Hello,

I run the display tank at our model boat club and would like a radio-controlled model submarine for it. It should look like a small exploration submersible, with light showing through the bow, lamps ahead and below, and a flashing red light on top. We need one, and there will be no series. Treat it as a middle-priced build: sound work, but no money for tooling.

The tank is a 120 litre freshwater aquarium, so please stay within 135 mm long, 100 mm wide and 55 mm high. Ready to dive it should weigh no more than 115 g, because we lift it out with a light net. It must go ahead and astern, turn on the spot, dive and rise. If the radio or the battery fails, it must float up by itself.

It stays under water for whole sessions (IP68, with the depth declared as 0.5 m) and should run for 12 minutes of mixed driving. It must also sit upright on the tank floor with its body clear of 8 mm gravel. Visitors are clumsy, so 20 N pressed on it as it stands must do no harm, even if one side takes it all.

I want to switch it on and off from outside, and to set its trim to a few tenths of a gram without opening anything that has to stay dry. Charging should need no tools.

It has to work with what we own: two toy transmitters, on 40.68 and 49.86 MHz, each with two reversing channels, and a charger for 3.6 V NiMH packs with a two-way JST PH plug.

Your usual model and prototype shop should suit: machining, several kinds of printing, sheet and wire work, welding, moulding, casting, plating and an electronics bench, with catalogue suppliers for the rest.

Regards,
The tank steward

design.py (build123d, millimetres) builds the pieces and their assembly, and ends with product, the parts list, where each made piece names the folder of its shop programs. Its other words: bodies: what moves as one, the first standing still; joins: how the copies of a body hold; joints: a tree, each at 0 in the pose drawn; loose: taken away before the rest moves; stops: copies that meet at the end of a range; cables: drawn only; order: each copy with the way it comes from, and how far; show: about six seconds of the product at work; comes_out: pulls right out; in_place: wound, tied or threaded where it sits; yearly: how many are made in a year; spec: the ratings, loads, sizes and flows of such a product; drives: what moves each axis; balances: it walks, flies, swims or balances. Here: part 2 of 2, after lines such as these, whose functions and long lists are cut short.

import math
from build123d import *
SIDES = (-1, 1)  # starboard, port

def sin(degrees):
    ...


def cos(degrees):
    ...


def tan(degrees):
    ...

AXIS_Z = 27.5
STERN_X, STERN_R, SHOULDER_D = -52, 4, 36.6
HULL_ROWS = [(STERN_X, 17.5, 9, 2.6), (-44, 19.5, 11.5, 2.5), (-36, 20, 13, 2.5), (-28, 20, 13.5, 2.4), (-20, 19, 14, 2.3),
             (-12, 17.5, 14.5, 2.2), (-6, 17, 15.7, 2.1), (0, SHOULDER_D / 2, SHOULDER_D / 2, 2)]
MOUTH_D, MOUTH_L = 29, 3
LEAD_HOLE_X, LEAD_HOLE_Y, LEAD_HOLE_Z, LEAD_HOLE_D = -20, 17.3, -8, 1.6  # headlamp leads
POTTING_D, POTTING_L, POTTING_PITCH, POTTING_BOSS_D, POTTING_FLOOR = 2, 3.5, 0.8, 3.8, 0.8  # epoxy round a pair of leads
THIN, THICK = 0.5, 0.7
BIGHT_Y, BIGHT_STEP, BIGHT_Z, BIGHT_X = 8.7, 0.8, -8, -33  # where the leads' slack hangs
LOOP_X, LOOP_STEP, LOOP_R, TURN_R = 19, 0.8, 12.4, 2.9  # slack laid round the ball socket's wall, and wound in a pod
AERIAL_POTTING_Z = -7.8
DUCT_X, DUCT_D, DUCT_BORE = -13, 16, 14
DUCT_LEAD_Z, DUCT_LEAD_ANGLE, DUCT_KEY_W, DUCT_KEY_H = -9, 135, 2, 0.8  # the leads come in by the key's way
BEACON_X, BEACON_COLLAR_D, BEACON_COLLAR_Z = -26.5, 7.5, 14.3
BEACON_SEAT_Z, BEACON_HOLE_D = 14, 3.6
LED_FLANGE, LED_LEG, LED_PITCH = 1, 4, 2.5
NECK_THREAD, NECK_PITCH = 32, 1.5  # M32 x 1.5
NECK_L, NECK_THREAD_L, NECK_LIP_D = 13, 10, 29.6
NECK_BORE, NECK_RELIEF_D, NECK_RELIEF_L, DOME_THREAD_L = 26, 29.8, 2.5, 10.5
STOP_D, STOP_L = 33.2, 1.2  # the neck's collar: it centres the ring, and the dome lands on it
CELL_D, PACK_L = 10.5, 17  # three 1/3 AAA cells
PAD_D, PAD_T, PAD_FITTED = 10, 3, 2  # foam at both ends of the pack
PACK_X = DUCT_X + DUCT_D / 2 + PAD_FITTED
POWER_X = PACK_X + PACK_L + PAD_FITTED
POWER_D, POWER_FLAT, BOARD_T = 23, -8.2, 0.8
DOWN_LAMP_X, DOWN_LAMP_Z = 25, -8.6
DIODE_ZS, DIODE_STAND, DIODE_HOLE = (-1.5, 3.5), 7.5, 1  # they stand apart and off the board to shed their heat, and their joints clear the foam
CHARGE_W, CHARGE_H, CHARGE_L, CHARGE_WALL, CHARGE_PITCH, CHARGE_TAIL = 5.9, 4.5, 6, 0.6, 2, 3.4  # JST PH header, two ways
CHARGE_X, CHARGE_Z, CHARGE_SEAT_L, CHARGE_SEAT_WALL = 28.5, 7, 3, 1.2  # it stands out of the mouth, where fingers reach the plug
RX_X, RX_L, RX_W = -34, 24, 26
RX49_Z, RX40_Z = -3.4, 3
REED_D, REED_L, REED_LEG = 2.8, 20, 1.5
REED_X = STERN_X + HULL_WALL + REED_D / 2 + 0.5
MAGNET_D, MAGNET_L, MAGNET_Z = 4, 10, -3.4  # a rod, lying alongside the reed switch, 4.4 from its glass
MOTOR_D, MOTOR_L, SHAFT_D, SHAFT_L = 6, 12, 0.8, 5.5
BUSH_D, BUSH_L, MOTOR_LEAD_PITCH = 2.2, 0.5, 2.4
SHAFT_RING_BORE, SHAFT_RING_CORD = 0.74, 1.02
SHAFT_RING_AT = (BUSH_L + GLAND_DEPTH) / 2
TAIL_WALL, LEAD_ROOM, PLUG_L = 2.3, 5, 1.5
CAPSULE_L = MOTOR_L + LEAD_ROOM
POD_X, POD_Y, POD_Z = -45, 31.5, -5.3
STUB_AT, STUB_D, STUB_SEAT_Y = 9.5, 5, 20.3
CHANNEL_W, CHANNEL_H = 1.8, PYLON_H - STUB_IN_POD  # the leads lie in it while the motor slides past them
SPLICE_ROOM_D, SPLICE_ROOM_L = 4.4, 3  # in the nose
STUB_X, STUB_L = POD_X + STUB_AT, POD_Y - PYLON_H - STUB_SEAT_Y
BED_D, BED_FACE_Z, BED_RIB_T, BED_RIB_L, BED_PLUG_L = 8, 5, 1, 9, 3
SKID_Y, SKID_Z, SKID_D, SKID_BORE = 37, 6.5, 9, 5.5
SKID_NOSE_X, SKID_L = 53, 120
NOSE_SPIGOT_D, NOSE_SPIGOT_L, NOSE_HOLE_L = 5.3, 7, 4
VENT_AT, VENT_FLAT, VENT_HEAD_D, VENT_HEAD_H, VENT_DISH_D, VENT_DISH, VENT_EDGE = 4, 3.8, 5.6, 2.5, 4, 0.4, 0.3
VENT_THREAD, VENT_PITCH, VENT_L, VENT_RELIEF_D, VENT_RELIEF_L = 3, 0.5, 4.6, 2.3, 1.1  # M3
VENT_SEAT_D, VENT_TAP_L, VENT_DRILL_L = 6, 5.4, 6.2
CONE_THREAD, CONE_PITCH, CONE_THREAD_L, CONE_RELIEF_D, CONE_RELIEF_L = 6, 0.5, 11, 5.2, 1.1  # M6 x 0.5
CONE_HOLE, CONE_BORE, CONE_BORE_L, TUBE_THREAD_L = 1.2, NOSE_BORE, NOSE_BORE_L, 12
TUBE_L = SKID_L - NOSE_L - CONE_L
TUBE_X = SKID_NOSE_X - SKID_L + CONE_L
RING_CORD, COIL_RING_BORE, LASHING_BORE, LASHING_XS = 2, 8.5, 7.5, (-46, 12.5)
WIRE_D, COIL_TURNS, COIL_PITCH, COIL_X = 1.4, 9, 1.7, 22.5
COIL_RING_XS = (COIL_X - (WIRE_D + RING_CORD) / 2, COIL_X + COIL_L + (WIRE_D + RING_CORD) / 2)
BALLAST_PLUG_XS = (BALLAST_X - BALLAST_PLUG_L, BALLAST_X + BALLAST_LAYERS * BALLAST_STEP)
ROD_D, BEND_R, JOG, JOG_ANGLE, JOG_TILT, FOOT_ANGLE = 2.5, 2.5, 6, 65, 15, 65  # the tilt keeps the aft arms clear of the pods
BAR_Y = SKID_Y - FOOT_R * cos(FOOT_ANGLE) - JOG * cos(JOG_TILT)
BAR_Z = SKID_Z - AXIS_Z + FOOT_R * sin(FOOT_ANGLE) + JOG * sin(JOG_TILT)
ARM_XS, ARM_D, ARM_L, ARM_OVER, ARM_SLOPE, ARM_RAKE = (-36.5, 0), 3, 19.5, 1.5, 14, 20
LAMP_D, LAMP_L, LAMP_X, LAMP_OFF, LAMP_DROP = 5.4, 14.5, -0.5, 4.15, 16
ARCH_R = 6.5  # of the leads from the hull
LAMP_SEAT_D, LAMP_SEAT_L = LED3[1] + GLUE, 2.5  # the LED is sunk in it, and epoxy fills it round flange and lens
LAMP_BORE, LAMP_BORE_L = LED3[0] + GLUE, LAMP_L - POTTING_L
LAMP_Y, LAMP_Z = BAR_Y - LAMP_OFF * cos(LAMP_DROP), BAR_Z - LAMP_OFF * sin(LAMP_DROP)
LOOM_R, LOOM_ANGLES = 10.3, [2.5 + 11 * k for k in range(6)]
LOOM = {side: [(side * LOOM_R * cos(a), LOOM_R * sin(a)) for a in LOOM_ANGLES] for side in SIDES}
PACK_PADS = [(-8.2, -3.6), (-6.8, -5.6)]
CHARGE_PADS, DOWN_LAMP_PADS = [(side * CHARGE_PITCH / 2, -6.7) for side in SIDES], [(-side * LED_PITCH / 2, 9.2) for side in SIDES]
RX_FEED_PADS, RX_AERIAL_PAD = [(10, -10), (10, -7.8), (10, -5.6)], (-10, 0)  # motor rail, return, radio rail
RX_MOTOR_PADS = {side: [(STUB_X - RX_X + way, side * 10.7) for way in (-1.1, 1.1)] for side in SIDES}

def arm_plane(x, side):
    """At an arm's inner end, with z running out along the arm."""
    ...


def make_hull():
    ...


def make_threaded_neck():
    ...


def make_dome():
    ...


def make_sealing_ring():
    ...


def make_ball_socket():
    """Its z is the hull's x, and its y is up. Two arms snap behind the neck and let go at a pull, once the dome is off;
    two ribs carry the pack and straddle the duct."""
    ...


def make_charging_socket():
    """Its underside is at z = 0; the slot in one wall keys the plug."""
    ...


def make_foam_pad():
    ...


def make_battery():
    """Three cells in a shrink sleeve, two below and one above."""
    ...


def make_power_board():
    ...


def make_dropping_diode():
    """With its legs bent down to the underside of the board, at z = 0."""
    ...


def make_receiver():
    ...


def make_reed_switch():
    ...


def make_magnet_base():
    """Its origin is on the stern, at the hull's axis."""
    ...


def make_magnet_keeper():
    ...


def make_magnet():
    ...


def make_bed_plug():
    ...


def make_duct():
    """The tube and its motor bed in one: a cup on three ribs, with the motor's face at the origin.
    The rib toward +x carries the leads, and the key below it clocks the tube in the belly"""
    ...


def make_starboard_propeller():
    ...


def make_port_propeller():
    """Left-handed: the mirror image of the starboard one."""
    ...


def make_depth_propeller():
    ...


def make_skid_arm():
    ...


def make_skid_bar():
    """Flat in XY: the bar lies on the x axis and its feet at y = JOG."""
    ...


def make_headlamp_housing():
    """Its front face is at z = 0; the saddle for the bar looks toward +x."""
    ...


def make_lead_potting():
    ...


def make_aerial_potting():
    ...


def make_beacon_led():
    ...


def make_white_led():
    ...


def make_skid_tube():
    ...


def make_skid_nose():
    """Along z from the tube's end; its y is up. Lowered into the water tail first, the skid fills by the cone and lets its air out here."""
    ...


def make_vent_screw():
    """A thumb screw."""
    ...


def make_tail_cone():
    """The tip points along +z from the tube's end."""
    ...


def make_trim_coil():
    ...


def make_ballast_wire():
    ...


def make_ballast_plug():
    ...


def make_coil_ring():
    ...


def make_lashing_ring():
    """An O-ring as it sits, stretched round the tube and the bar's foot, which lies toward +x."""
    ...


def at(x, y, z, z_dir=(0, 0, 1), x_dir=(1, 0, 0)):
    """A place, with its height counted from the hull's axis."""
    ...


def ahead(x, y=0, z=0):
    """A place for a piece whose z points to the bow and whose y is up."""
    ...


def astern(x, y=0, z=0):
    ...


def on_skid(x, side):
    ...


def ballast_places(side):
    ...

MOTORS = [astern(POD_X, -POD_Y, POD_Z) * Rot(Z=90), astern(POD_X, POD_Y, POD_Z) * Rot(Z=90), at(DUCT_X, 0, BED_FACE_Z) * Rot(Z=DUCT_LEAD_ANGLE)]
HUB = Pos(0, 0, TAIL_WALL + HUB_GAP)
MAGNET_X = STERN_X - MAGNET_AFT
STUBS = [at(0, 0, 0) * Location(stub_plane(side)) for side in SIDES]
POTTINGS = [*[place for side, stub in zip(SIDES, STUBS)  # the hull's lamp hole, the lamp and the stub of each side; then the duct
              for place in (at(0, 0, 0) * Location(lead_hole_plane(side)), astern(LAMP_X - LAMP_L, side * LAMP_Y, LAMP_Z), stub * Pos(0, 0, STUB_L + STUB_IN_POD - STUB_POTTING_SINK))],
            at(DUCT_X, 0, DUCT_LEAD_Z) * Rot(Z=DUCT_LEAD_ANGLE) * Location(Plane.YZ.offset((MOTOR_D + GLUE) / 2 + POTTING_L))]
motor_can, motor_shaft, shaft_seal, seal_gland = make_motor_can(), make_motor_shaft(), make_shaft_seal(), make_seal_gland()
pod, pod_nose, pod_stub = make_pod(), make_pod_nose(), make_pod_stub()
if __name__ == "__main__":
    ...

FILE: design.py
    arm, bar, housing, white_led = make_skid_arm(), make_skid_bar(), make_headlamp_housing(), make_white_led()
    tube, nose, vent_screw, cone = make_skid_tube(), make_skid_nose(), make_vent_screw(), make_tail_cone()
    coil, coil_ring, lashing_ring, ballast = make_trim_coil(), make_coil_ring(), make_lashing_ring(), make_ballast_wire()
    foam_pad, potting, diode, ballast_plug = make_foam_pad(), make_lead_potting(), make_dropping_diode(), make_ballast_plug()
    assembly = Compound(children=[
        at(0, 0, 0) * make_hull(),  # Hull-1
        ahead(0) * make_threaded_neck(),  # Threaded neck-1
        ahead(0) * make_sealing_ring(),  # Sealing ring-1
        ahead(STOP_L) * make_dome(),  # Dome-1
        ahead(0) * make_ball_socket(),  # Ball socket-1
        ahead(CHARGE_X, 0, CHARGE_Z) * make_charging_socket(),  # Charging socket-1
        ahead(PACK_X) * make_battery(),  # Battery-1
        *[place * foam_pad for place in (astern(PACK_X), ahead(POWER_X - PAD_T))],  # Foam pad
        ahead(POWER_X) * make_power_board(),  # Power board-1
        ahead(POWER_X, 0, DIODE_ZS[0]) * diode,  # Silicon diode-1
        ahead(POWER_X, 0, DIODE_ZS[1]) * diode,  # Schottky diode-1
        at(RX_X, 0, RX40_Z) * make_receiver(),  # Receiver 40 MHz-1
        at(RX_X, 0, RX49_Z) * make_receiver(),  # Receiver 49 MHz-1
        at(REED_X, 0, 0, (0, 1, 0)) * make_reed_switch(),  # Reed switch-1
        at(STERN_X, 0, 0) * make_magnet_base(),  # Magnet base-1
        at(MAGNET_X, 0, MAGNET_Z + MAGNET_D / 2) * make_magnet_keeper(),  # Magnet keeper-1
        at(MAGNET_X, -MAGNET_L / 2, MAGNET_Z, (0, 1, 0)) * make_magnet(),  # Magnet-1
        at(BEACON_X, 0, BEACON_SEAT_Z, x_dir=(0, 1, 0)) * make_beacon_led(),  # Beacon LED-1
        MOTORS[2] * make_duct(),  # Duct-1
        at(DUCT_X, 0, BED_FACE_Z - CAPSULE_L, (0, 0, -1)) * make_bed_plug(),  # Bed plug-1
        *[place * motor_can for place in MOTORS],  # Motor can
        *[place * motor_shaft for place in MOTORS],  # Motor shaft
        *[place * Pos(0, 0, SHAFT_RING_AT) * shaft_seal for place in MOTORS],  # Shaft seal
        *[place * seal_gland for place in MOTORS],  # Seal gland
        MOTORS[0] * HUB * make_starboard_propeller(),  # Starboard propeller-1
        MOTORS[1] * HUB * make_port_propeller(),  # Port propeller-1
        MOTORS[2] * HUB * make_depth_propeller(),  # Depth propeller-1
        *[place * pod_stub for place in STUBS],  # Pod stub
        *[at(POD_X, side * POD_Y, POD_Z, (0, 0, -side)) * pod for side in SIDES],  # Pod
        *[at(POD_X + CAPSULE_L, side * POD_Y, POD_Z, (1, 0, 0), (0, -side, 0)) * pod_nose for side in SIDES],  # Pod nose
        *[at(0, 0, 0) * Location(arm_plane(x, side)) * arm for side in SIDES for x in ARM_XS],  # Skid arm
        *[at(0, side * BAR_Y, BAR_Z, (0, sin(JOG_TILT), side * cos(JOG_TILT))) * bar for side in SIDES],  # Skid bar
        *[at(LAMP_X, side * LAMP_Y, LAMP_Z, (1, 0, 0), (0, side * cos(LAMP_DROP), sin(LAMP_DROP))) * housing for side in SIDES],  # Headlamp housing
        *[ahead(LAMP_X - LAMP_SEAT_L, side * LAMP_Y, LAMP_Z) * white_led for side in SIDES],  # White LED
        at(DOWN_LAMP_X, 0, DOWN_LAMP_Z, (0, 0, -1), (0, 1, 0)) * white_led,  # White LED-3
        *[place * potting for place in POTTINGS],  # Lead potting
        at(RX_X + RX_AERIAL_PAD[0], 0, AERIAL_POTTING_Z) * make_aerial_potting(),  # Aerial potting-1
        *[on_skid(TUBE_X, side) * tube for side in SIDES],  # Skid tube
        *[on_skid(TUBE_X + TUBE_L, side) * nose for side in SIDES],  # Skid nose
        *[at(TUBE_X + TUBE_L + VENT_AT, side * SKID_Y, SKID_Z - AXIS_Z + VENT_FLAT) * vent_screw for side in SIDES],  # Vent screw
        *[astern(TUBE_X, side * SKID_Y, SKID_Z - AXIS_Z) * cone for side in SIDES],  # Tail cone
        *[on_skid(x, side) * Rot(Z=90 + side * (90 - FOOT_ANGLE)) * lashing_ring for side in SIDES for x in LASHING_XS],  # Lashing ring
        *[on_skid(x, side) * coil_ring for side in SIDES for x in COIL_RING_XS],  # Coil ring
        *[on_skid(COIL_X, side) * Rot(Z=-90) * coil for side in SIDES],  # Trim coil
        *[on_skid(x, side) * ballast_plug for side in SIDES for x in BALLAST_PLUG_XS],  # Ballast plug
        *[place * ballast for side in SIDES for place in ballast_places(side)],  # Ballast wire
    ])


def lead(d, finish, *corners):
    """A wire along straight runs between corners, each bent at a radius of a little over three diameters."""
    points = [Vector(x, y, AXIS_Z + z) for x, y, z in corners]
    ways = [(b - a).normalized() for a, b in zip(points, points[1:])]
    through = [(points[0], ways[0])]
    for corner, before, after in zip(points[1:], ways, ways[1:]):
        back = max(3.2 * d * tan(before.get_angle(after) / 2), 0.8)
        through += [(corner - before * back, before), (corner + after * back, after)]
    through.append((points[-1], ways[-1]))
    return {"d": d, "finish": finish, "through": [["hull", [round(v, 2) for v in point], [round(v, 3) for v in way]] for point, way in through]}


def from_power_board(side, pad):
    """The start of a lead: from its pad aft beside the pack, to the end of the ball socket."""
    return [(x, *LOOM[side][pad]) for x in (POWER_X, -MOUTH_L)]


def bight(side, pad, z):
    """From the power board, with slack hanging beside the duct; it ends beside the duct at height z."""
    y = side * (BIGHT_Y + BIGHT_STEP * (len(LOOM_ANGLES) - 1 - pad))
    return [*from_power_board(side, pad), (DUCT_X + 2, y, LOOM[side][pad][1]), (DUCT_X + 2, y, BIGHT_Z), (DUCT_X - 4, y, BIGHT_Z), (DUCT_X - 4, y, z)]


def pack_lead(k):
    """Forward under the pack and the power board, and back into its pad from the front."""
    y, z, turn = SIDES[k] * THICK / 2, POWER_FLAT - 1.4, POWER_X + 5
    return lead(THICK, POLES[k], (PACK_X + 3, y, -0.6 * CELL_D), (PACK_X + 3, y, z), (turn, y, z), (turn, *PACK_PADS[k]), (POWER_X + BOARD_T, *PACK_PADS[k]))


def socket_loop(x, side, first, last):
    """Slack for drawing the ball socket off: round its wall, away from the diodes, from one angle to another over the level on that side."""
    return [(x, side * LOOP_R * cos(a), LOOP_R * sin(a)) for a in range(first, last, 30 if last > first else -30)] + [(x, side * LOOP_R * cos(last), LOOP_R * sin(last))]


def down_lamp_lead(k):
    """From the head of the power board down one side, across the bottom, and back to the lamp's leg."""
    (y, z), side, x, leg_z = DOWN_LAMP_PADS[k], -SIDES[k], LOOP_X + k * LOOP_STEP, DOWN_LAMP_Z + LED_LEG - 1.5
    return lead(THICK, POLES[k], (POWER_X + BOARD_T, y, z), (x + 0.3, y, z), *socket_loop(x, side, 55, -125),
                (x + 2, -side * 9, leg_z + 0.5), (DOWN_LAMP_X, -side * 6, leg_z), (DOWN_LAMP_X, -y - side * 0.25, leg_z))


def charging_lead(k):
    """From the foot of the power board up one side, across the top, and back to the charging socket's pin."""
    (y, z), side, x, pin_x = CHARGE_PADS[k], SIDES[k], LOOP_X + (2 + k) * LOOP_STEP, CHARGE_X - CHARGE_TAIL + 1
    return lead(THICK, POLES[k], (POWER_X + BOARD_T, y, z), (x, y, z), *socket_loop(x, side, -55, 125),
                (pin_x - 1, -side * 9, CHARGE_Z), (pin_x, -side * 5, CHARGE_Z + 0.6), (pin_x, -y - side * 0.25, CHARGE_Z + 0.3))


def side_motor_lead(side, k):
    """Its slack, which lets the motor lie outside the pod, is tucked into the nose and wound once behind the can.
    It goes on through channel and stub, and over the edge of the 40 MHz receiver."""
    way, (pad_x, pad_y) = SIDES[k], RX_MOTOR_PADS[side][k]
    half, riser, lane, beside = way * POTTING_PITCH / 2, side * (RX_W / 2 + 0.8), 3.2 * THIN, (MOTOR_D / 2 + CHANNEL_H) / 2
    tip, first, low = CAPSULE_L + SPLICE_ROOM_L - 0.6, CAPSULE_L - PLUG_L - 0.8 + half, half - POTTING_PITCH / 2
    turn = [(first - 0.1 * n, TURN_R * cos(a), TURN_R * sin(a)) for n, a in enumerate(range(85, 294, 52))]
    in_pod = [(MOTOR_L, 0, way * MOTOR_LEAD_PITCH / 2), (MOTOR_L + 3.5, -lane, low), (tip, -lane, low), (tip, lane, low), (first, lane, low),
              *turn, (first - 0.5, beside - 0.3, half + 0.1), (STUB_AT, beside + 0.1, half)]
    return lead(THIN, POLES[k], *[(POD_X + along, side * (POD_Y - inboard), POD_Z + up) for along, inboard, up in in_pod],
                (STUB_X, riser, POD_Z + half), (RX_X + pad_x, riser, RX40_Z + 3), (RX_X + pad_x, pad_y - side * 0.5, RX40_Z + 3), (RX_X + pad_x, pad_y, RX40_Z + BOARD_T))


def depth_motor_lead(k):
    """Through the bed's hollow rib and the duct's wall, to the underside of the 49 MHz receiver."""
    way, (pad_x, pad_y) = SIDES[k], RX_MOTOR_PADS[1][k]
    across = way * POTTING_PITCH / 2

    def radial(out, z):
        return DUCT_X + out * cos(DUCT_LEAD_ANGLE) - across * sin(DUCT_LEAD_ANGLE), out * sin(DUCT_LEAD_ANGLE) + across * cos(DUCT_LEAD_ANGLE), z

    return lead(THIN, POLES[k], radial(-1, BED_FACE_Z - MOTOR_L), radial(-1, DUCT_LEAD_Z), radial(10.5 - across, DUCT_LEAD_Z),
                (RX_X + pad_x, pad_y - 3 - across, DUCT_LEAD_Z), (RX_X + pad_x, pad_y, RX49_Z - 2.5), (RX_X + pad_x, pad_y, RX49_Z))


def headlamp_lead(side, k):
    """With slack under the receivers, out through the potted hole, and in an arch to the lamp; painted with the frame."""
    apart, flank, lane = SIDES[k] * POTTING_PITCH / 2, side * (12 + BIGHT_STEP * k), side * (11 - BIGHT_STEP * k)
    x, y, high, low = LEAD_HOLE_X - apart, side * LAMP_Y, RX49_Z - 1.9, LEAD_HOLE_Z - 0.7
    arch = [(x + 1.5 * (1 - cos(a)), side * (LAMP_Y - ARCH_R * (1 - sin(a))), LEAD_HOLE_Z - ARCH_R * (1 - cos(a))) for a in (0, 25, 50)]
    return lead(THIN, YELLOW, *from_power_board(side, k), (DUCT_X + 6, *LOOM[side][k]), (DUCT_X + 1, flank, LOOM[side][k][1]), (DUCT_X - 4, flank, high), (DUCT_X - 9, lane, high),
                (BIGHT_X, lane, high), (BIGHT_X, lane, low), (x, lane, LEAD_HOLE_Z), *arch,
                (x + 1.5, y + apart, LAMP_Z), (LAMP_X - LAMP_BORE_L + 1.5, y + apart, LAMP_Z), (LAMP_X - LAMP_SEAT_L - LED_LEG, y + SIDES[k] * LED_PITCH / 2, LAMP_Z))


def receiver_feed(k):
    """To the 40 MHz receiver."""
    (pad_x, pad_y), z = RX_FEED_PADS[k], RX40_Z + BOARD_T + 2.6 + k
    return lead(THICK, FEEDS[k], *bight(-1, 2 + k, z), (RX_X + pad_x, pad_y, z), (RX_X + pad_x, pad_y, RX40_Z + BOARD_T))


def receiver_link(k):
    """The same wire runs on through its pad, down to the 49 MHz receiver."""
    x, y = RX_X + RX_FEED_PADS[k][0], RX_FEED_PADS[k][1]
    return lead(THICK, FEEDS[k], (x, y, RX40_Z), (x, y, RX49_Z + BOARD_T))


def reed_lead(k):
    """Between the two receivers, to one end of the reed switch."""
    end, z = -SIDES[k] * (REED_L / 2 + REED_LEG), 0.8
    return lead(THIN, POLES[k], *bight(1, 2 + k, z), (RX_X + 8, 10.5 - k, z), (RX_X - 8, end, z / 2), (REED_X, end, 0))


def beacon_lead(k):
    leg_y, z = -SIDES[k] * LED_PITCH / 2, BEACON_SEAT_Z - LED_LEG + 0.3
    return lead(THIN, POLES[k], *bight(1, 4 + k, z), (DUCT_X - 8, BIGHT_Y - 2 - k, z), (BEACON_X + 2.5, leg_y, z), (BEACON_X + 0.25, leg_y, z))


def aerials():
    """The 40 MHz aerial lies folded under the deck; the 49 MHz one is glued along the belly."""
    x, z = RX_X + RX_AERIAL_PAD[0], RX40_Z + 4
    folds = [(x + 3.4 * k, way * 7 * (-1) ** k, z) for k in range(5) for way in (1, -1)][1:]
    belly = [(row[0], -row[2] - 0.5) for row in HULL_ROWS[1:4]]
    return [lead(THIN, "white plastic", (x, 0, RX40_Z + BOARD_T), (x, 0, z), *folds),
            lead(THIN, YELLOW, (x, 0, RX49_Z), (x, 0, belly[0][1] - 1.2), (belly[1][0], 0, belly[1][1]), (belly[2][0], 0, belly[2][1]), (belly[2][0], -4, belly[2][1]),
                 (belly[1][0], -4, belly[1][1]), (belly[0][0], -4, belly[0][1]))]


def copies(piece, first, last):
    return [f"{piece}-{n}" for n in range(first, last + 1)]


def put(what, way, travel):
    return {"put": what if isinstance(what, list) else [what], "from": list(way), "travel": travel}


def drive_steps(n, screw, out):
    """The motor, with its greased ring and gland on it, into a pod or the duct; the propeller is pressed home while the motor's end can be backed up.
    out is the way that the shaft points."""
    back = [-v for v in out]
    return [{"group": f"motor {n}", "steps": [{"put": [f"Seal gland-{n}"]}, put(f"Shaft seal-{n}", back, 4), put([f"Motor can-{n}", f"Motor shaft-{n}"], back, 8)]},
            put(f"@motor {n}", back, 28), put(screw, out, 10)]


def side_steps(n, side):
    """Frame, pod and skid of one side."""
    name, outboard = SIDE_NAMES[n - 1], (0, side, 0)
    arms, saddle = copies("Skid arm", 2 * n - 1, 2 * n), (0, -side * cos(LAMP_DROP), -sin(LAMP_DROP))
    return [
        {"group": f"{name} frame", "steps": [{"put": [f"Skid bar-{n}"]}, put(arms, UP, 10), put(f"Headlamp housing-{n}", saddle, 10), put(f"White LED-{n}", AHEAD, 10)]},
        put(f"@{name} frame", arm_plane(0, side).z_dir, 15),
        put(f"Pod stub-{n}", outboard, 8),  # slid over the leads from the receiver
        {"put": copies("Lead potting", 3 * n - 2, 3 * n), "in_place": "poured"},  # each from outside, into an open mouth
        put(f"Pod-{n}", outboard, 8),  # still empty; the leads lie in its channel and stand out at its bow, where they are spliced to the motor's
        *drive_steps(n, f"{name.title()} propeller-1", ASTERN),
        put(f"Pod nose-{n}", AHEAD, 5),
        {"group": f"{name} skid", "steps": [{"put": [f"Skid tube-{n}"]}, put(f"Skid nose-{n}", AHEAD, NOSE_SPIGOT_L + 2)]},
        put(f"@{name} skid", outboard, 15),
        put(f"Lashing ring-{2 * n - 1}", ASTERN, 15), put(f"Lashing ring-{2 * n}", AHEAD, 45),
        put(f"Coil ring-{2 * n - 1}", AHEAD, 36), put(f"Trim coil-{n}", AHEAD, 36), put(f"Coil ring-{2 * n}", AHEAD, 20),
        put(f"Vent screw-{n}", UP, 6),
    ]


def side_joins(n):
    return [[f"Pod stub-{n}", "Hull-1", "glue"], [f"Pod stub-{n}", f"Pod-{n}", "glue"],
            [f"Pod nose-{n}", f"Pod-{n}", "glue"], [f"Motor can-{n}", f"Pod-{n}", "glue"], [f"Seal gland-{n}", f"Pod-{n}", "glue"],  # silicone, so that a worn motor comes out
            [f"Motor shaft-{n}", f"{SIDE_NAMES[n - 1].title()} propeller-1", "press"],
            *[[arm, "Hull-1", "glue"] for arm in copies("Skid arm", 2 * n - 1, 2 * n)],
            *[[arm, f"Skid bar-{n}", "weld"] for arm in copies("Skid arm", 2 * n - 1, 2 * n)],  # TIG, with filler, where the wires cross
            [f"Headlamp housing-{n}", f"Skid bar-{n}", "glue"], [f"White LED-{n}", f"Headlamp housing-{n}", "glue"],
            *[[potting, held, "glue"] for potting, held in zip(copies("Lead potting", 3 * n - 2, 3 * n), ("Hull-1", f"Headlamp housing-{n}", f"Pod stub-{n}"))],
            [f"Skid nose-{n}", f"Skid tube-{n}", "glue"],
            [f"Skid tube-{n}", f"Skid bar-{n}", "glue"],  # a fillet along each foot, so that the tube can't roll round it
            *[[plug, f"Skid tube-{n}", "press"] for plug in copies("Ballast plug", 2 * n - 1, 2 * n)],
            *[[ring, held, "tie"] for ring in copies("Lashing ring", 2 * n - 1, 2 * n) for held in (f"Skid bar-{n}", f"Skid tube-{n}")],
            *[[ring, f"Skid tube-{n}", "press"] for ring in copies("Coil ring", 2 * n - 1, 2 * n)]]


def made(folder, material, finish, **more):
    return {"folder": folder, "material": material, "finish": finish, **more}


def thread(male, d, pitch, start, end):
    return [{"male": male, "d": d, "pitch": pitch, "from": start, "to": end}]


AHEAD, ASTERN, UP, DOWN = (1, 0, 0), (-1, 0, 0), (0, 0, 1), (0, 0, -1)
SIDE_NAMES = ("starboard", "port")
BALLAST_COUNT = len(ballast_places(1))
YELLOW, RED = "#e8c818 paint", "#e8343a paint"
POLES = ("red plastic", "black plastic")
FEEDS = (*POLES, "orange plastic")
MOTOR = f"coreless motor 6 x 12, shaft {SHAFT_D} x {SHAFT_L}, 3.7 V, 48000 rpm"
POTTING = {"bought": "two-part epoxy, poured round the leads", "material": "epoxy", "finish": YELLOW, "grams": 0.01}
DIODES = ["Silicon diode-1", "Schottky diode-1"]
SCREWS = ["starboard propeller", "port propeller", "depth propeller"]
CONES = [f"{name} tail cone" for name in SIDE_NAMES]

product = {
    "name": "SEV-1 radio-controlled model submarine",
    "yearly": 1,
    "pieces": {
        "Hull": made("hull", "PA12", YELLOW),
        "Threaded neck": made("threaded_neck", "ABS", "white plastic", threads=thread(True, NECK_THREAD, NECK_PITCH, [0, 0, STOP_L + NECK_RELIEF_L], [0, 0, NECK_THREAD_L])),
        "Sealing ring": made("sealing_ring", "rubber EPDM", "black rubber"),
        "Dome": made("dome", "PC", "frosted clear", threads=thread(False, NECK_THREAD, NECK_PITCH, [0, 0, 0], [0, 0, DOME_THREAD_L])),
        "Ball socket": made("ball_socket", "PA12", "#93a3c0 plastic"),
        "Foam pad": made("foam_pad", "foam", "dark grey foam"),
        "Power board": made("power_board", "FR4", "green"),
        "Receiver 40 MHz": made("receiver_40", "FR4", "green"),
        "Receiver 49 MHz": made("receiver_49", "FR4", "green"),
        "Magnet base": made("magnet_base", "resin", YELLOW),
        "Magnet keeper": made("magnet_keeper", "stainless steel 430", "stainless steel"),
        "Duct": made("duct", "resin", "#1c0c0e plastic"),
        "Bed plug": made("bed_plug", "PA12", "black paint"),
        "Seal gland": made("seal_gland", "brass C360", "brass"),
        "Starboard propeller": made("starboard_propeller", "PA12", "#e8343a plastic"),
        "Port propeller": made("port_propeller", "PA12", "#e8343a plastic"),
        "Depth propeller": made("depth_propeller", "PA12", "#5a1216 plastic"),
        "Pod": made("pod", "PA12", RED),
        "Pod nose": made("pod_nose", "PA12", RED),
        "Pod stub": made("pod_stub", "PA12", YELLOW),
        "Skid arm": made("skid_arm", "stainless steel 304", YELLOW),
        "Skid bar": made("skid_bar", "stainless steel 304", YELLOW),
        "Headlamp housing": made("headlamp_housing", "resin", YELLOW),
        "Skid tube": made("skid_tube", "PC", "clear", threads=thread(False, CONE_THREAD, CONE_PITCH, [0, 0, 0], [0, 0, TUBE_THREAD_L])),
        "Skid nose": made("skid_nose", "ABS", "nickel", threads=thread(False, VENT_THREAD, VENT_PITCH, [0, VENT_FLAT, VENT_AT], [0, VENT_FLAT - VENT_TAP_L, VENT_AT])),
        "Vent screw": made("vent_screw", "brass C360", "brass", threads=thread(True, VENT_THREAD, VENT_PITCH, [0, 0, -VENT_RELIEF_L], [0, 0, -VENT_L])),
        "Tail cone": made("tail_cone", "ABS", "nickel", threads=thread(True, CONE_THREAD, CONE_PITCH, [0, 0, -CONE_RELIEF_L], [0, 0, -CONE_THREAD_L])),
        "Trim coil": made("trim_coil", "stainless steel 304", "stainless steel"),
        "Ballast plug": made("ballast_plug", "rubber EPDM", "dark grey rubber"),
        "Ballast wire": made("ballast_wire", "stainless steel 304", "stainless steel", rattles=True),
        "Motor can": {"bought": MOTOR, "material": "steel, nickel plated", "finish": "nickel", "grams": 1.33},
        "Motor shaft": {"bought": MOTOR, "material": "stainless steel", "finish": "steel", "grams": 0.07},
        "Shaft seal": {"bought": f"ORING {SHAFT_RING_BORE}x{SHAFT_RING_CORD}", "material": "rubber NBR, 50 Shore A"},
        "Coil ring": {"bought": f"ORING {COIL_RING_BORE}x{RING_CORD}", "material": "rubber EPDM"},
        "Lashing ring": {"bought": f"rubber ring, bore {LASHING_BORE}, cord {RING_CORD}, drawn stretched by a quarter", "material": "rubber EPDM", "finish": "black rubber", "grams": 0.11},
        "Lead potting": POTTING,
        "Aerial potting": POTTING,
        "Battery": {"bought": "NiMH battery pack 3.6 V 0.15 Ah, three 1/3 AAA cells, with leads", "finish": "#34466e plastic", "grams": 12.5},
        "Charging socket": {"bought": "JST B2B-PH-K header, two ways, 2 A", "material": "PA66", "finish": "white plastic", "grams": 0.12},
        "Silicon diode": {"bought": "rectifier diode RL201, 2 A, DO-15", "material": "epoxy", "finish": "black plastic", "grams": 0.3},
        "Schottky diode": {"bought": "Schottky diode SB240, 2 A, DO-15", "material": "epoxy", "finish": "black plastic", "grams": 0.3},
        "Reed switch": {"bought": "reed switch 20 x 2.8, normally open, 20 AT, switches 1.5 A, carries 3 A", "material": "glass", "finish": "#9fc8b0 plastic", "grams": 0.3},
        "Magnet": {"bought": f"MAGNET {MAGNET_D}x{MAGNET_L}"},
        "Beacon LED": {"bought": "flashing red LED 5 mm, short body, 2 V, 20 mA", "material": "epoxy", "finish": "#c01418 plastic", "grams": 0.25},
        "White LED": {"bought": "white LED 3 mm, 3 V, 20 mA", "material": "epoxy", "finish": "clear", "grams": 0.1},
    },
    "bodies": {
        "hull": ["Hull-1"],
        **{name: [f"Motor shaft-{n}", f"{name.capitalize()}-1"] for n, name in enumerate(SCREWS, 1)},
        "dome": ["Dome-1"],
        **{name: [f"Tail cone-{n}"] for n, name in enumerate(CONES, 1)},
        "magnet": ["Magnet-1"],
    },

    "joins": [
        ["Threaded neck-1", "Hull-1", "glue"], ["Duct-1", "Hull-1", "glue"], ["Beacon LED-1", "Hull-1", "glue"],
        ["Reed switch-1", "Hull-1", "glue"], ["Receiver 40 MHz-1", "Hull-1", "glue"], ["Receiver 49 MHz-1", "Hull-1", "glue"],  # silicone; they come out only after the duct
        ["Magnet base-1", "Hull-1", "glue"], ["Magnet keeper-1", "Magnet base-1", "glue"],
        ["Motor shaft-3", "Depth propeller-1", "press"],
        *[[f"Seal gland-{n}", f"Motor can-{n}", "glue"] for n in (1, 2, 3)],  # epoxy
        ["Motor can-3", "Duct-1", "glue"], ["Seal gland-3", "Duct-1", "glue"], ["Bed plug-1", "Duct-1", "glue"],  # silicone, as in the pods
        ["Ball socket-1", "Threaded neck-1", "snap"], ["White LED-3", "Ball socket-1", "glue"], ["Charging socket-1", "Ball socket-1", "glue"],
        ["Foam pad-1", "Battery-1", "glue"], ["Foam pad-2", "Power board-1", "glue"],  # self-adhesive
        *[[diode, "Power board-1", "solder"] for diode in DIODES],
        ["Lead potting-7", "Duct-1", "glue"], ["Aerial potting-1", "Hull-1", "glue"],
        *side_joins(1), *side_joins(2),
    ],
    "joints": [
        *[{"name": name, "type": "hinge", "on": "hull", "moves": name, "at": list(place.position), "axis": list(way)} for name, place, way in zip(SCREWS, MOTORS, (AHEAD, AHEAD, UP))],
        {"name": "dome", "type": "screw", "on": "hull", "moves": "dome", "at": [STOP_L, 0, AXIS_Z], "axis": list(AHEAD), "pitch": NECK_PITCH, "range": [0, 6 * 360], "comes_out": True},
        *[{"name": name, "type": "screw", "on": "hull", "moves": name, "at": [TUBE_X, side * SKID_Y, SKID_Z], "axis": list(ASTERN), "pitch": CONE_PITCH,
           "range": [0, 360 * CONE_THREAD_L / CONE_PITCH], "comes_out": True} for name, side in zip(CONES, SIDES)],  # taken off to add or remove ballast
        {"name": "magnet", "type": "slide", "on": "hull", "moves": "magnet", "at": [MAGNET_X, 0, AXIS_Z + MAGNET_Z], "axis": list(DOWN), "range": [0, 12], "loose": True},
    ],
    "stops": [{"joint": "dome", "at": 0, "between": ["Dome-1", "Threaded neck-1"]}],
    # Direct drives on a winding of about 4 ohms: 0.2 mN m at about 11,000 rpm, and 0.4 mN m stalled.
    # The greased seal takes 0.04 mN m of that, and 0.13 to break away (0.23 with the thickest cord); the rest gives about 0.1 N of thrust.
    "drives": [{"joint": name, "by": [f"Motor can-{n}", f"Motor shaft-{n}"], "rated": 0.0002, "peak": 0.0004, "speed": 66000} for n, name in enumerate(SCREWS, 1)],
    "balances": True,
    # Pack rail: 3.6 V from the NiMH pack, through the power board's resettable 2 A fuse to the charging socket and a MOSFET switch (4 A).
    # At the board's 80 C after a long dive the fuse still holds 1.2 A, against 0.96 A drawn; it opens on a short circuit. The diodes bear three stalled motors (1.3 A).
    # Switched rail: 3.6 V from that MOSFET, rising in 1 ms; the reed switch carries only the gate's 0.3 mA. 15 mA to each white LED and to the beacon, each through a resistor.
    # Radio rail: 2.8 V and 3 mA from a regulator on the switched rail, to both detectors and decoders (1.8 V at least); 2.7 V as three motors start on a pack that is down to 3.2 V.
    # Side motors: the two MOSFET bridges (3 A) of the 40 MHz receiver, 0.3 A each running and 0.6 A stalled; leads through the stubs.
    # Depth motor: one bridge of the 49 MHz receiver, leads through the bed's rib; the other bridge is spare.
    # The eleven leads aft of the power board have 15 mm of slack or more: with the socket drawn off, the board swings up and the pack comes out.
    # The four stranded leads to the ball socket are 59 mm long, and span 44 when it stands 32 mm off, clear of board and diodes.
    # Each side motor has 33 mm of lead inside its pod, and so lies wholly outside it to be spliced or changed.
    # Each motor's own 0.8 mm leads are cut back and spliced to the thin wire just behind its can; the splices aren't drawn
    # Stop: taking the magnet off opens the reed switch, and the MOSFET cuts the drives and lamps; the craft then floats up. It has no brakes, encoders or sensors.
    "cables": [
        *[pack_lead(k) for k in (0, 1)],
        *[down_lamp_lead(k) for k in (0, 1)],
        *[charging_lead(k) for k in (0, 1)],
        *[reed_lead(k) for k in (0, 1)],
        *[beacon_lead(k) for k in (0, 1)],
        *[headlamp_lead(side, k) for side in SIDES for k in (0, 1)],
        *[wire(k) for wire in (receiver_feed, receiver_link) for k in range(len(FEEDS))],
        *[side_motor_lead(side, k) for side in SIDES for k in (0, 1)],
        *[depth_motor_lead(k) for k in (0, 1)],
        *aerials(),
    ],
    "order": [
        {"put": ["Hull-1"]},
        put("Reed switch-1", AHEAD, 55),
        put("Beacon LED-1", UP, 8),
        put(["Receiver 49 MHz-1", "Receiver 40 MHz-1"], AHEAD, 50),  # tuned, with their leads on; threads draw these out through the stubs' holes and the belly
        {"put": ["Aerial potting-1"], "in_place": "poured"},
        {"group": "depth drive", "steps": [{"put": ["Duct-1"]}, *drive_steps(3, "Depth propeller-1", UP)]},
        put("@depth drive", DOWN, 36),  # its leads are threaded into the rib first, and pass in the key's way
        {"put": ["Lead potting-7"], "in_place": "poured"},  # from the bed's open foot
        put("Bed plug-1", DOWN, 8),
        put("Threaded neck-1", AHEAD, 6),
        {"group": "power pack", "steps": [{"put": ["Power board-1"]}, put(DIODES, AHEAD, 5), put("Foam pad-2", ASTERN, 5), put("Battery-1", ASTERN, 5), put("Foam pad-1", ASTERN, 5)]},
        put("@power pack", AHEAD, 20),  # the board stands ahead of the neck, where its leads are soldered from the front
        {"group": "socket", "steps": [{"put": ["Ball socket-1"]}, {"put": ["White LED-3"], "path": [[0, 0, -DOWN_LAMP_Z - 2], [20, 0, 0]]}, put("Charging socket-1", AHEAD, 10)]},
        put("@socket", AHEAD, 32),
        {"group": "magnet base", "steps": [{"put": ["Magnet base-1"]}, put("Magnet keeper-1", DOWN, 8)]},
        put("@magnet base", ASTERN, 8),
        *side_steps(1, -1), *side_steps(2, 1),
        put("Sealing ring-1", AHEAD, 38),
        put("Dome-1", AHEAD, 38),
        put(["Ballast plug-2", "Ballast plug-4"], ASTERN, TUBE_L),
        *[put([f"Ballast wire-{n}", f"Ballast wire-{n + BALLAST_COUNT}"], ASTERN, TUBE_L) for n in range(BALLAST_COUNT, 0, -1)],
        put(["Ballast plug-1", "Ballast plug-3"], ASTERN, TUBE_L / 2),
        put(copies("Tail cone", 1, 2), ASTERN, CONE_THREAD_L + 2),
        put("Magnet-1", DOWN, 8),
    ],
    "show": [
        {"light": True, "seconds": 0.5},
        {"move": {"starboard propeller": 1440, "port propeller": -1440}, "seconds": 1.5, "steady": True},  # ahead
        {"move": {"starboard propeller": 2520, "port propeller": -2520, "depth propeller": -1440}, "seconds": 1.5, "steady": True},  # dive under way
        {"move": {"starboard propeller": 3600, "port propeller": -1440, "depth propeller": -2160}, "seconds": 1.5, "steady": True},  # turn on the spot
        {"move": {"starboard propeller": 2880, "port propeller": -720, "depth propeller": -1080}, "seconds": 1.2, "steady": True},  # astern and up
    ],
    # Watts and hours are the mean of a run; diving under way takes 3.5 W, and empties the pack in 9 minutes.
    "spec": {"size": [SKID_L, None, None], "grams": 102, "volts": 3.6, "watts": 2, "run_hours": 0.2, "depth_m": 0.5, "ip": 68},
}
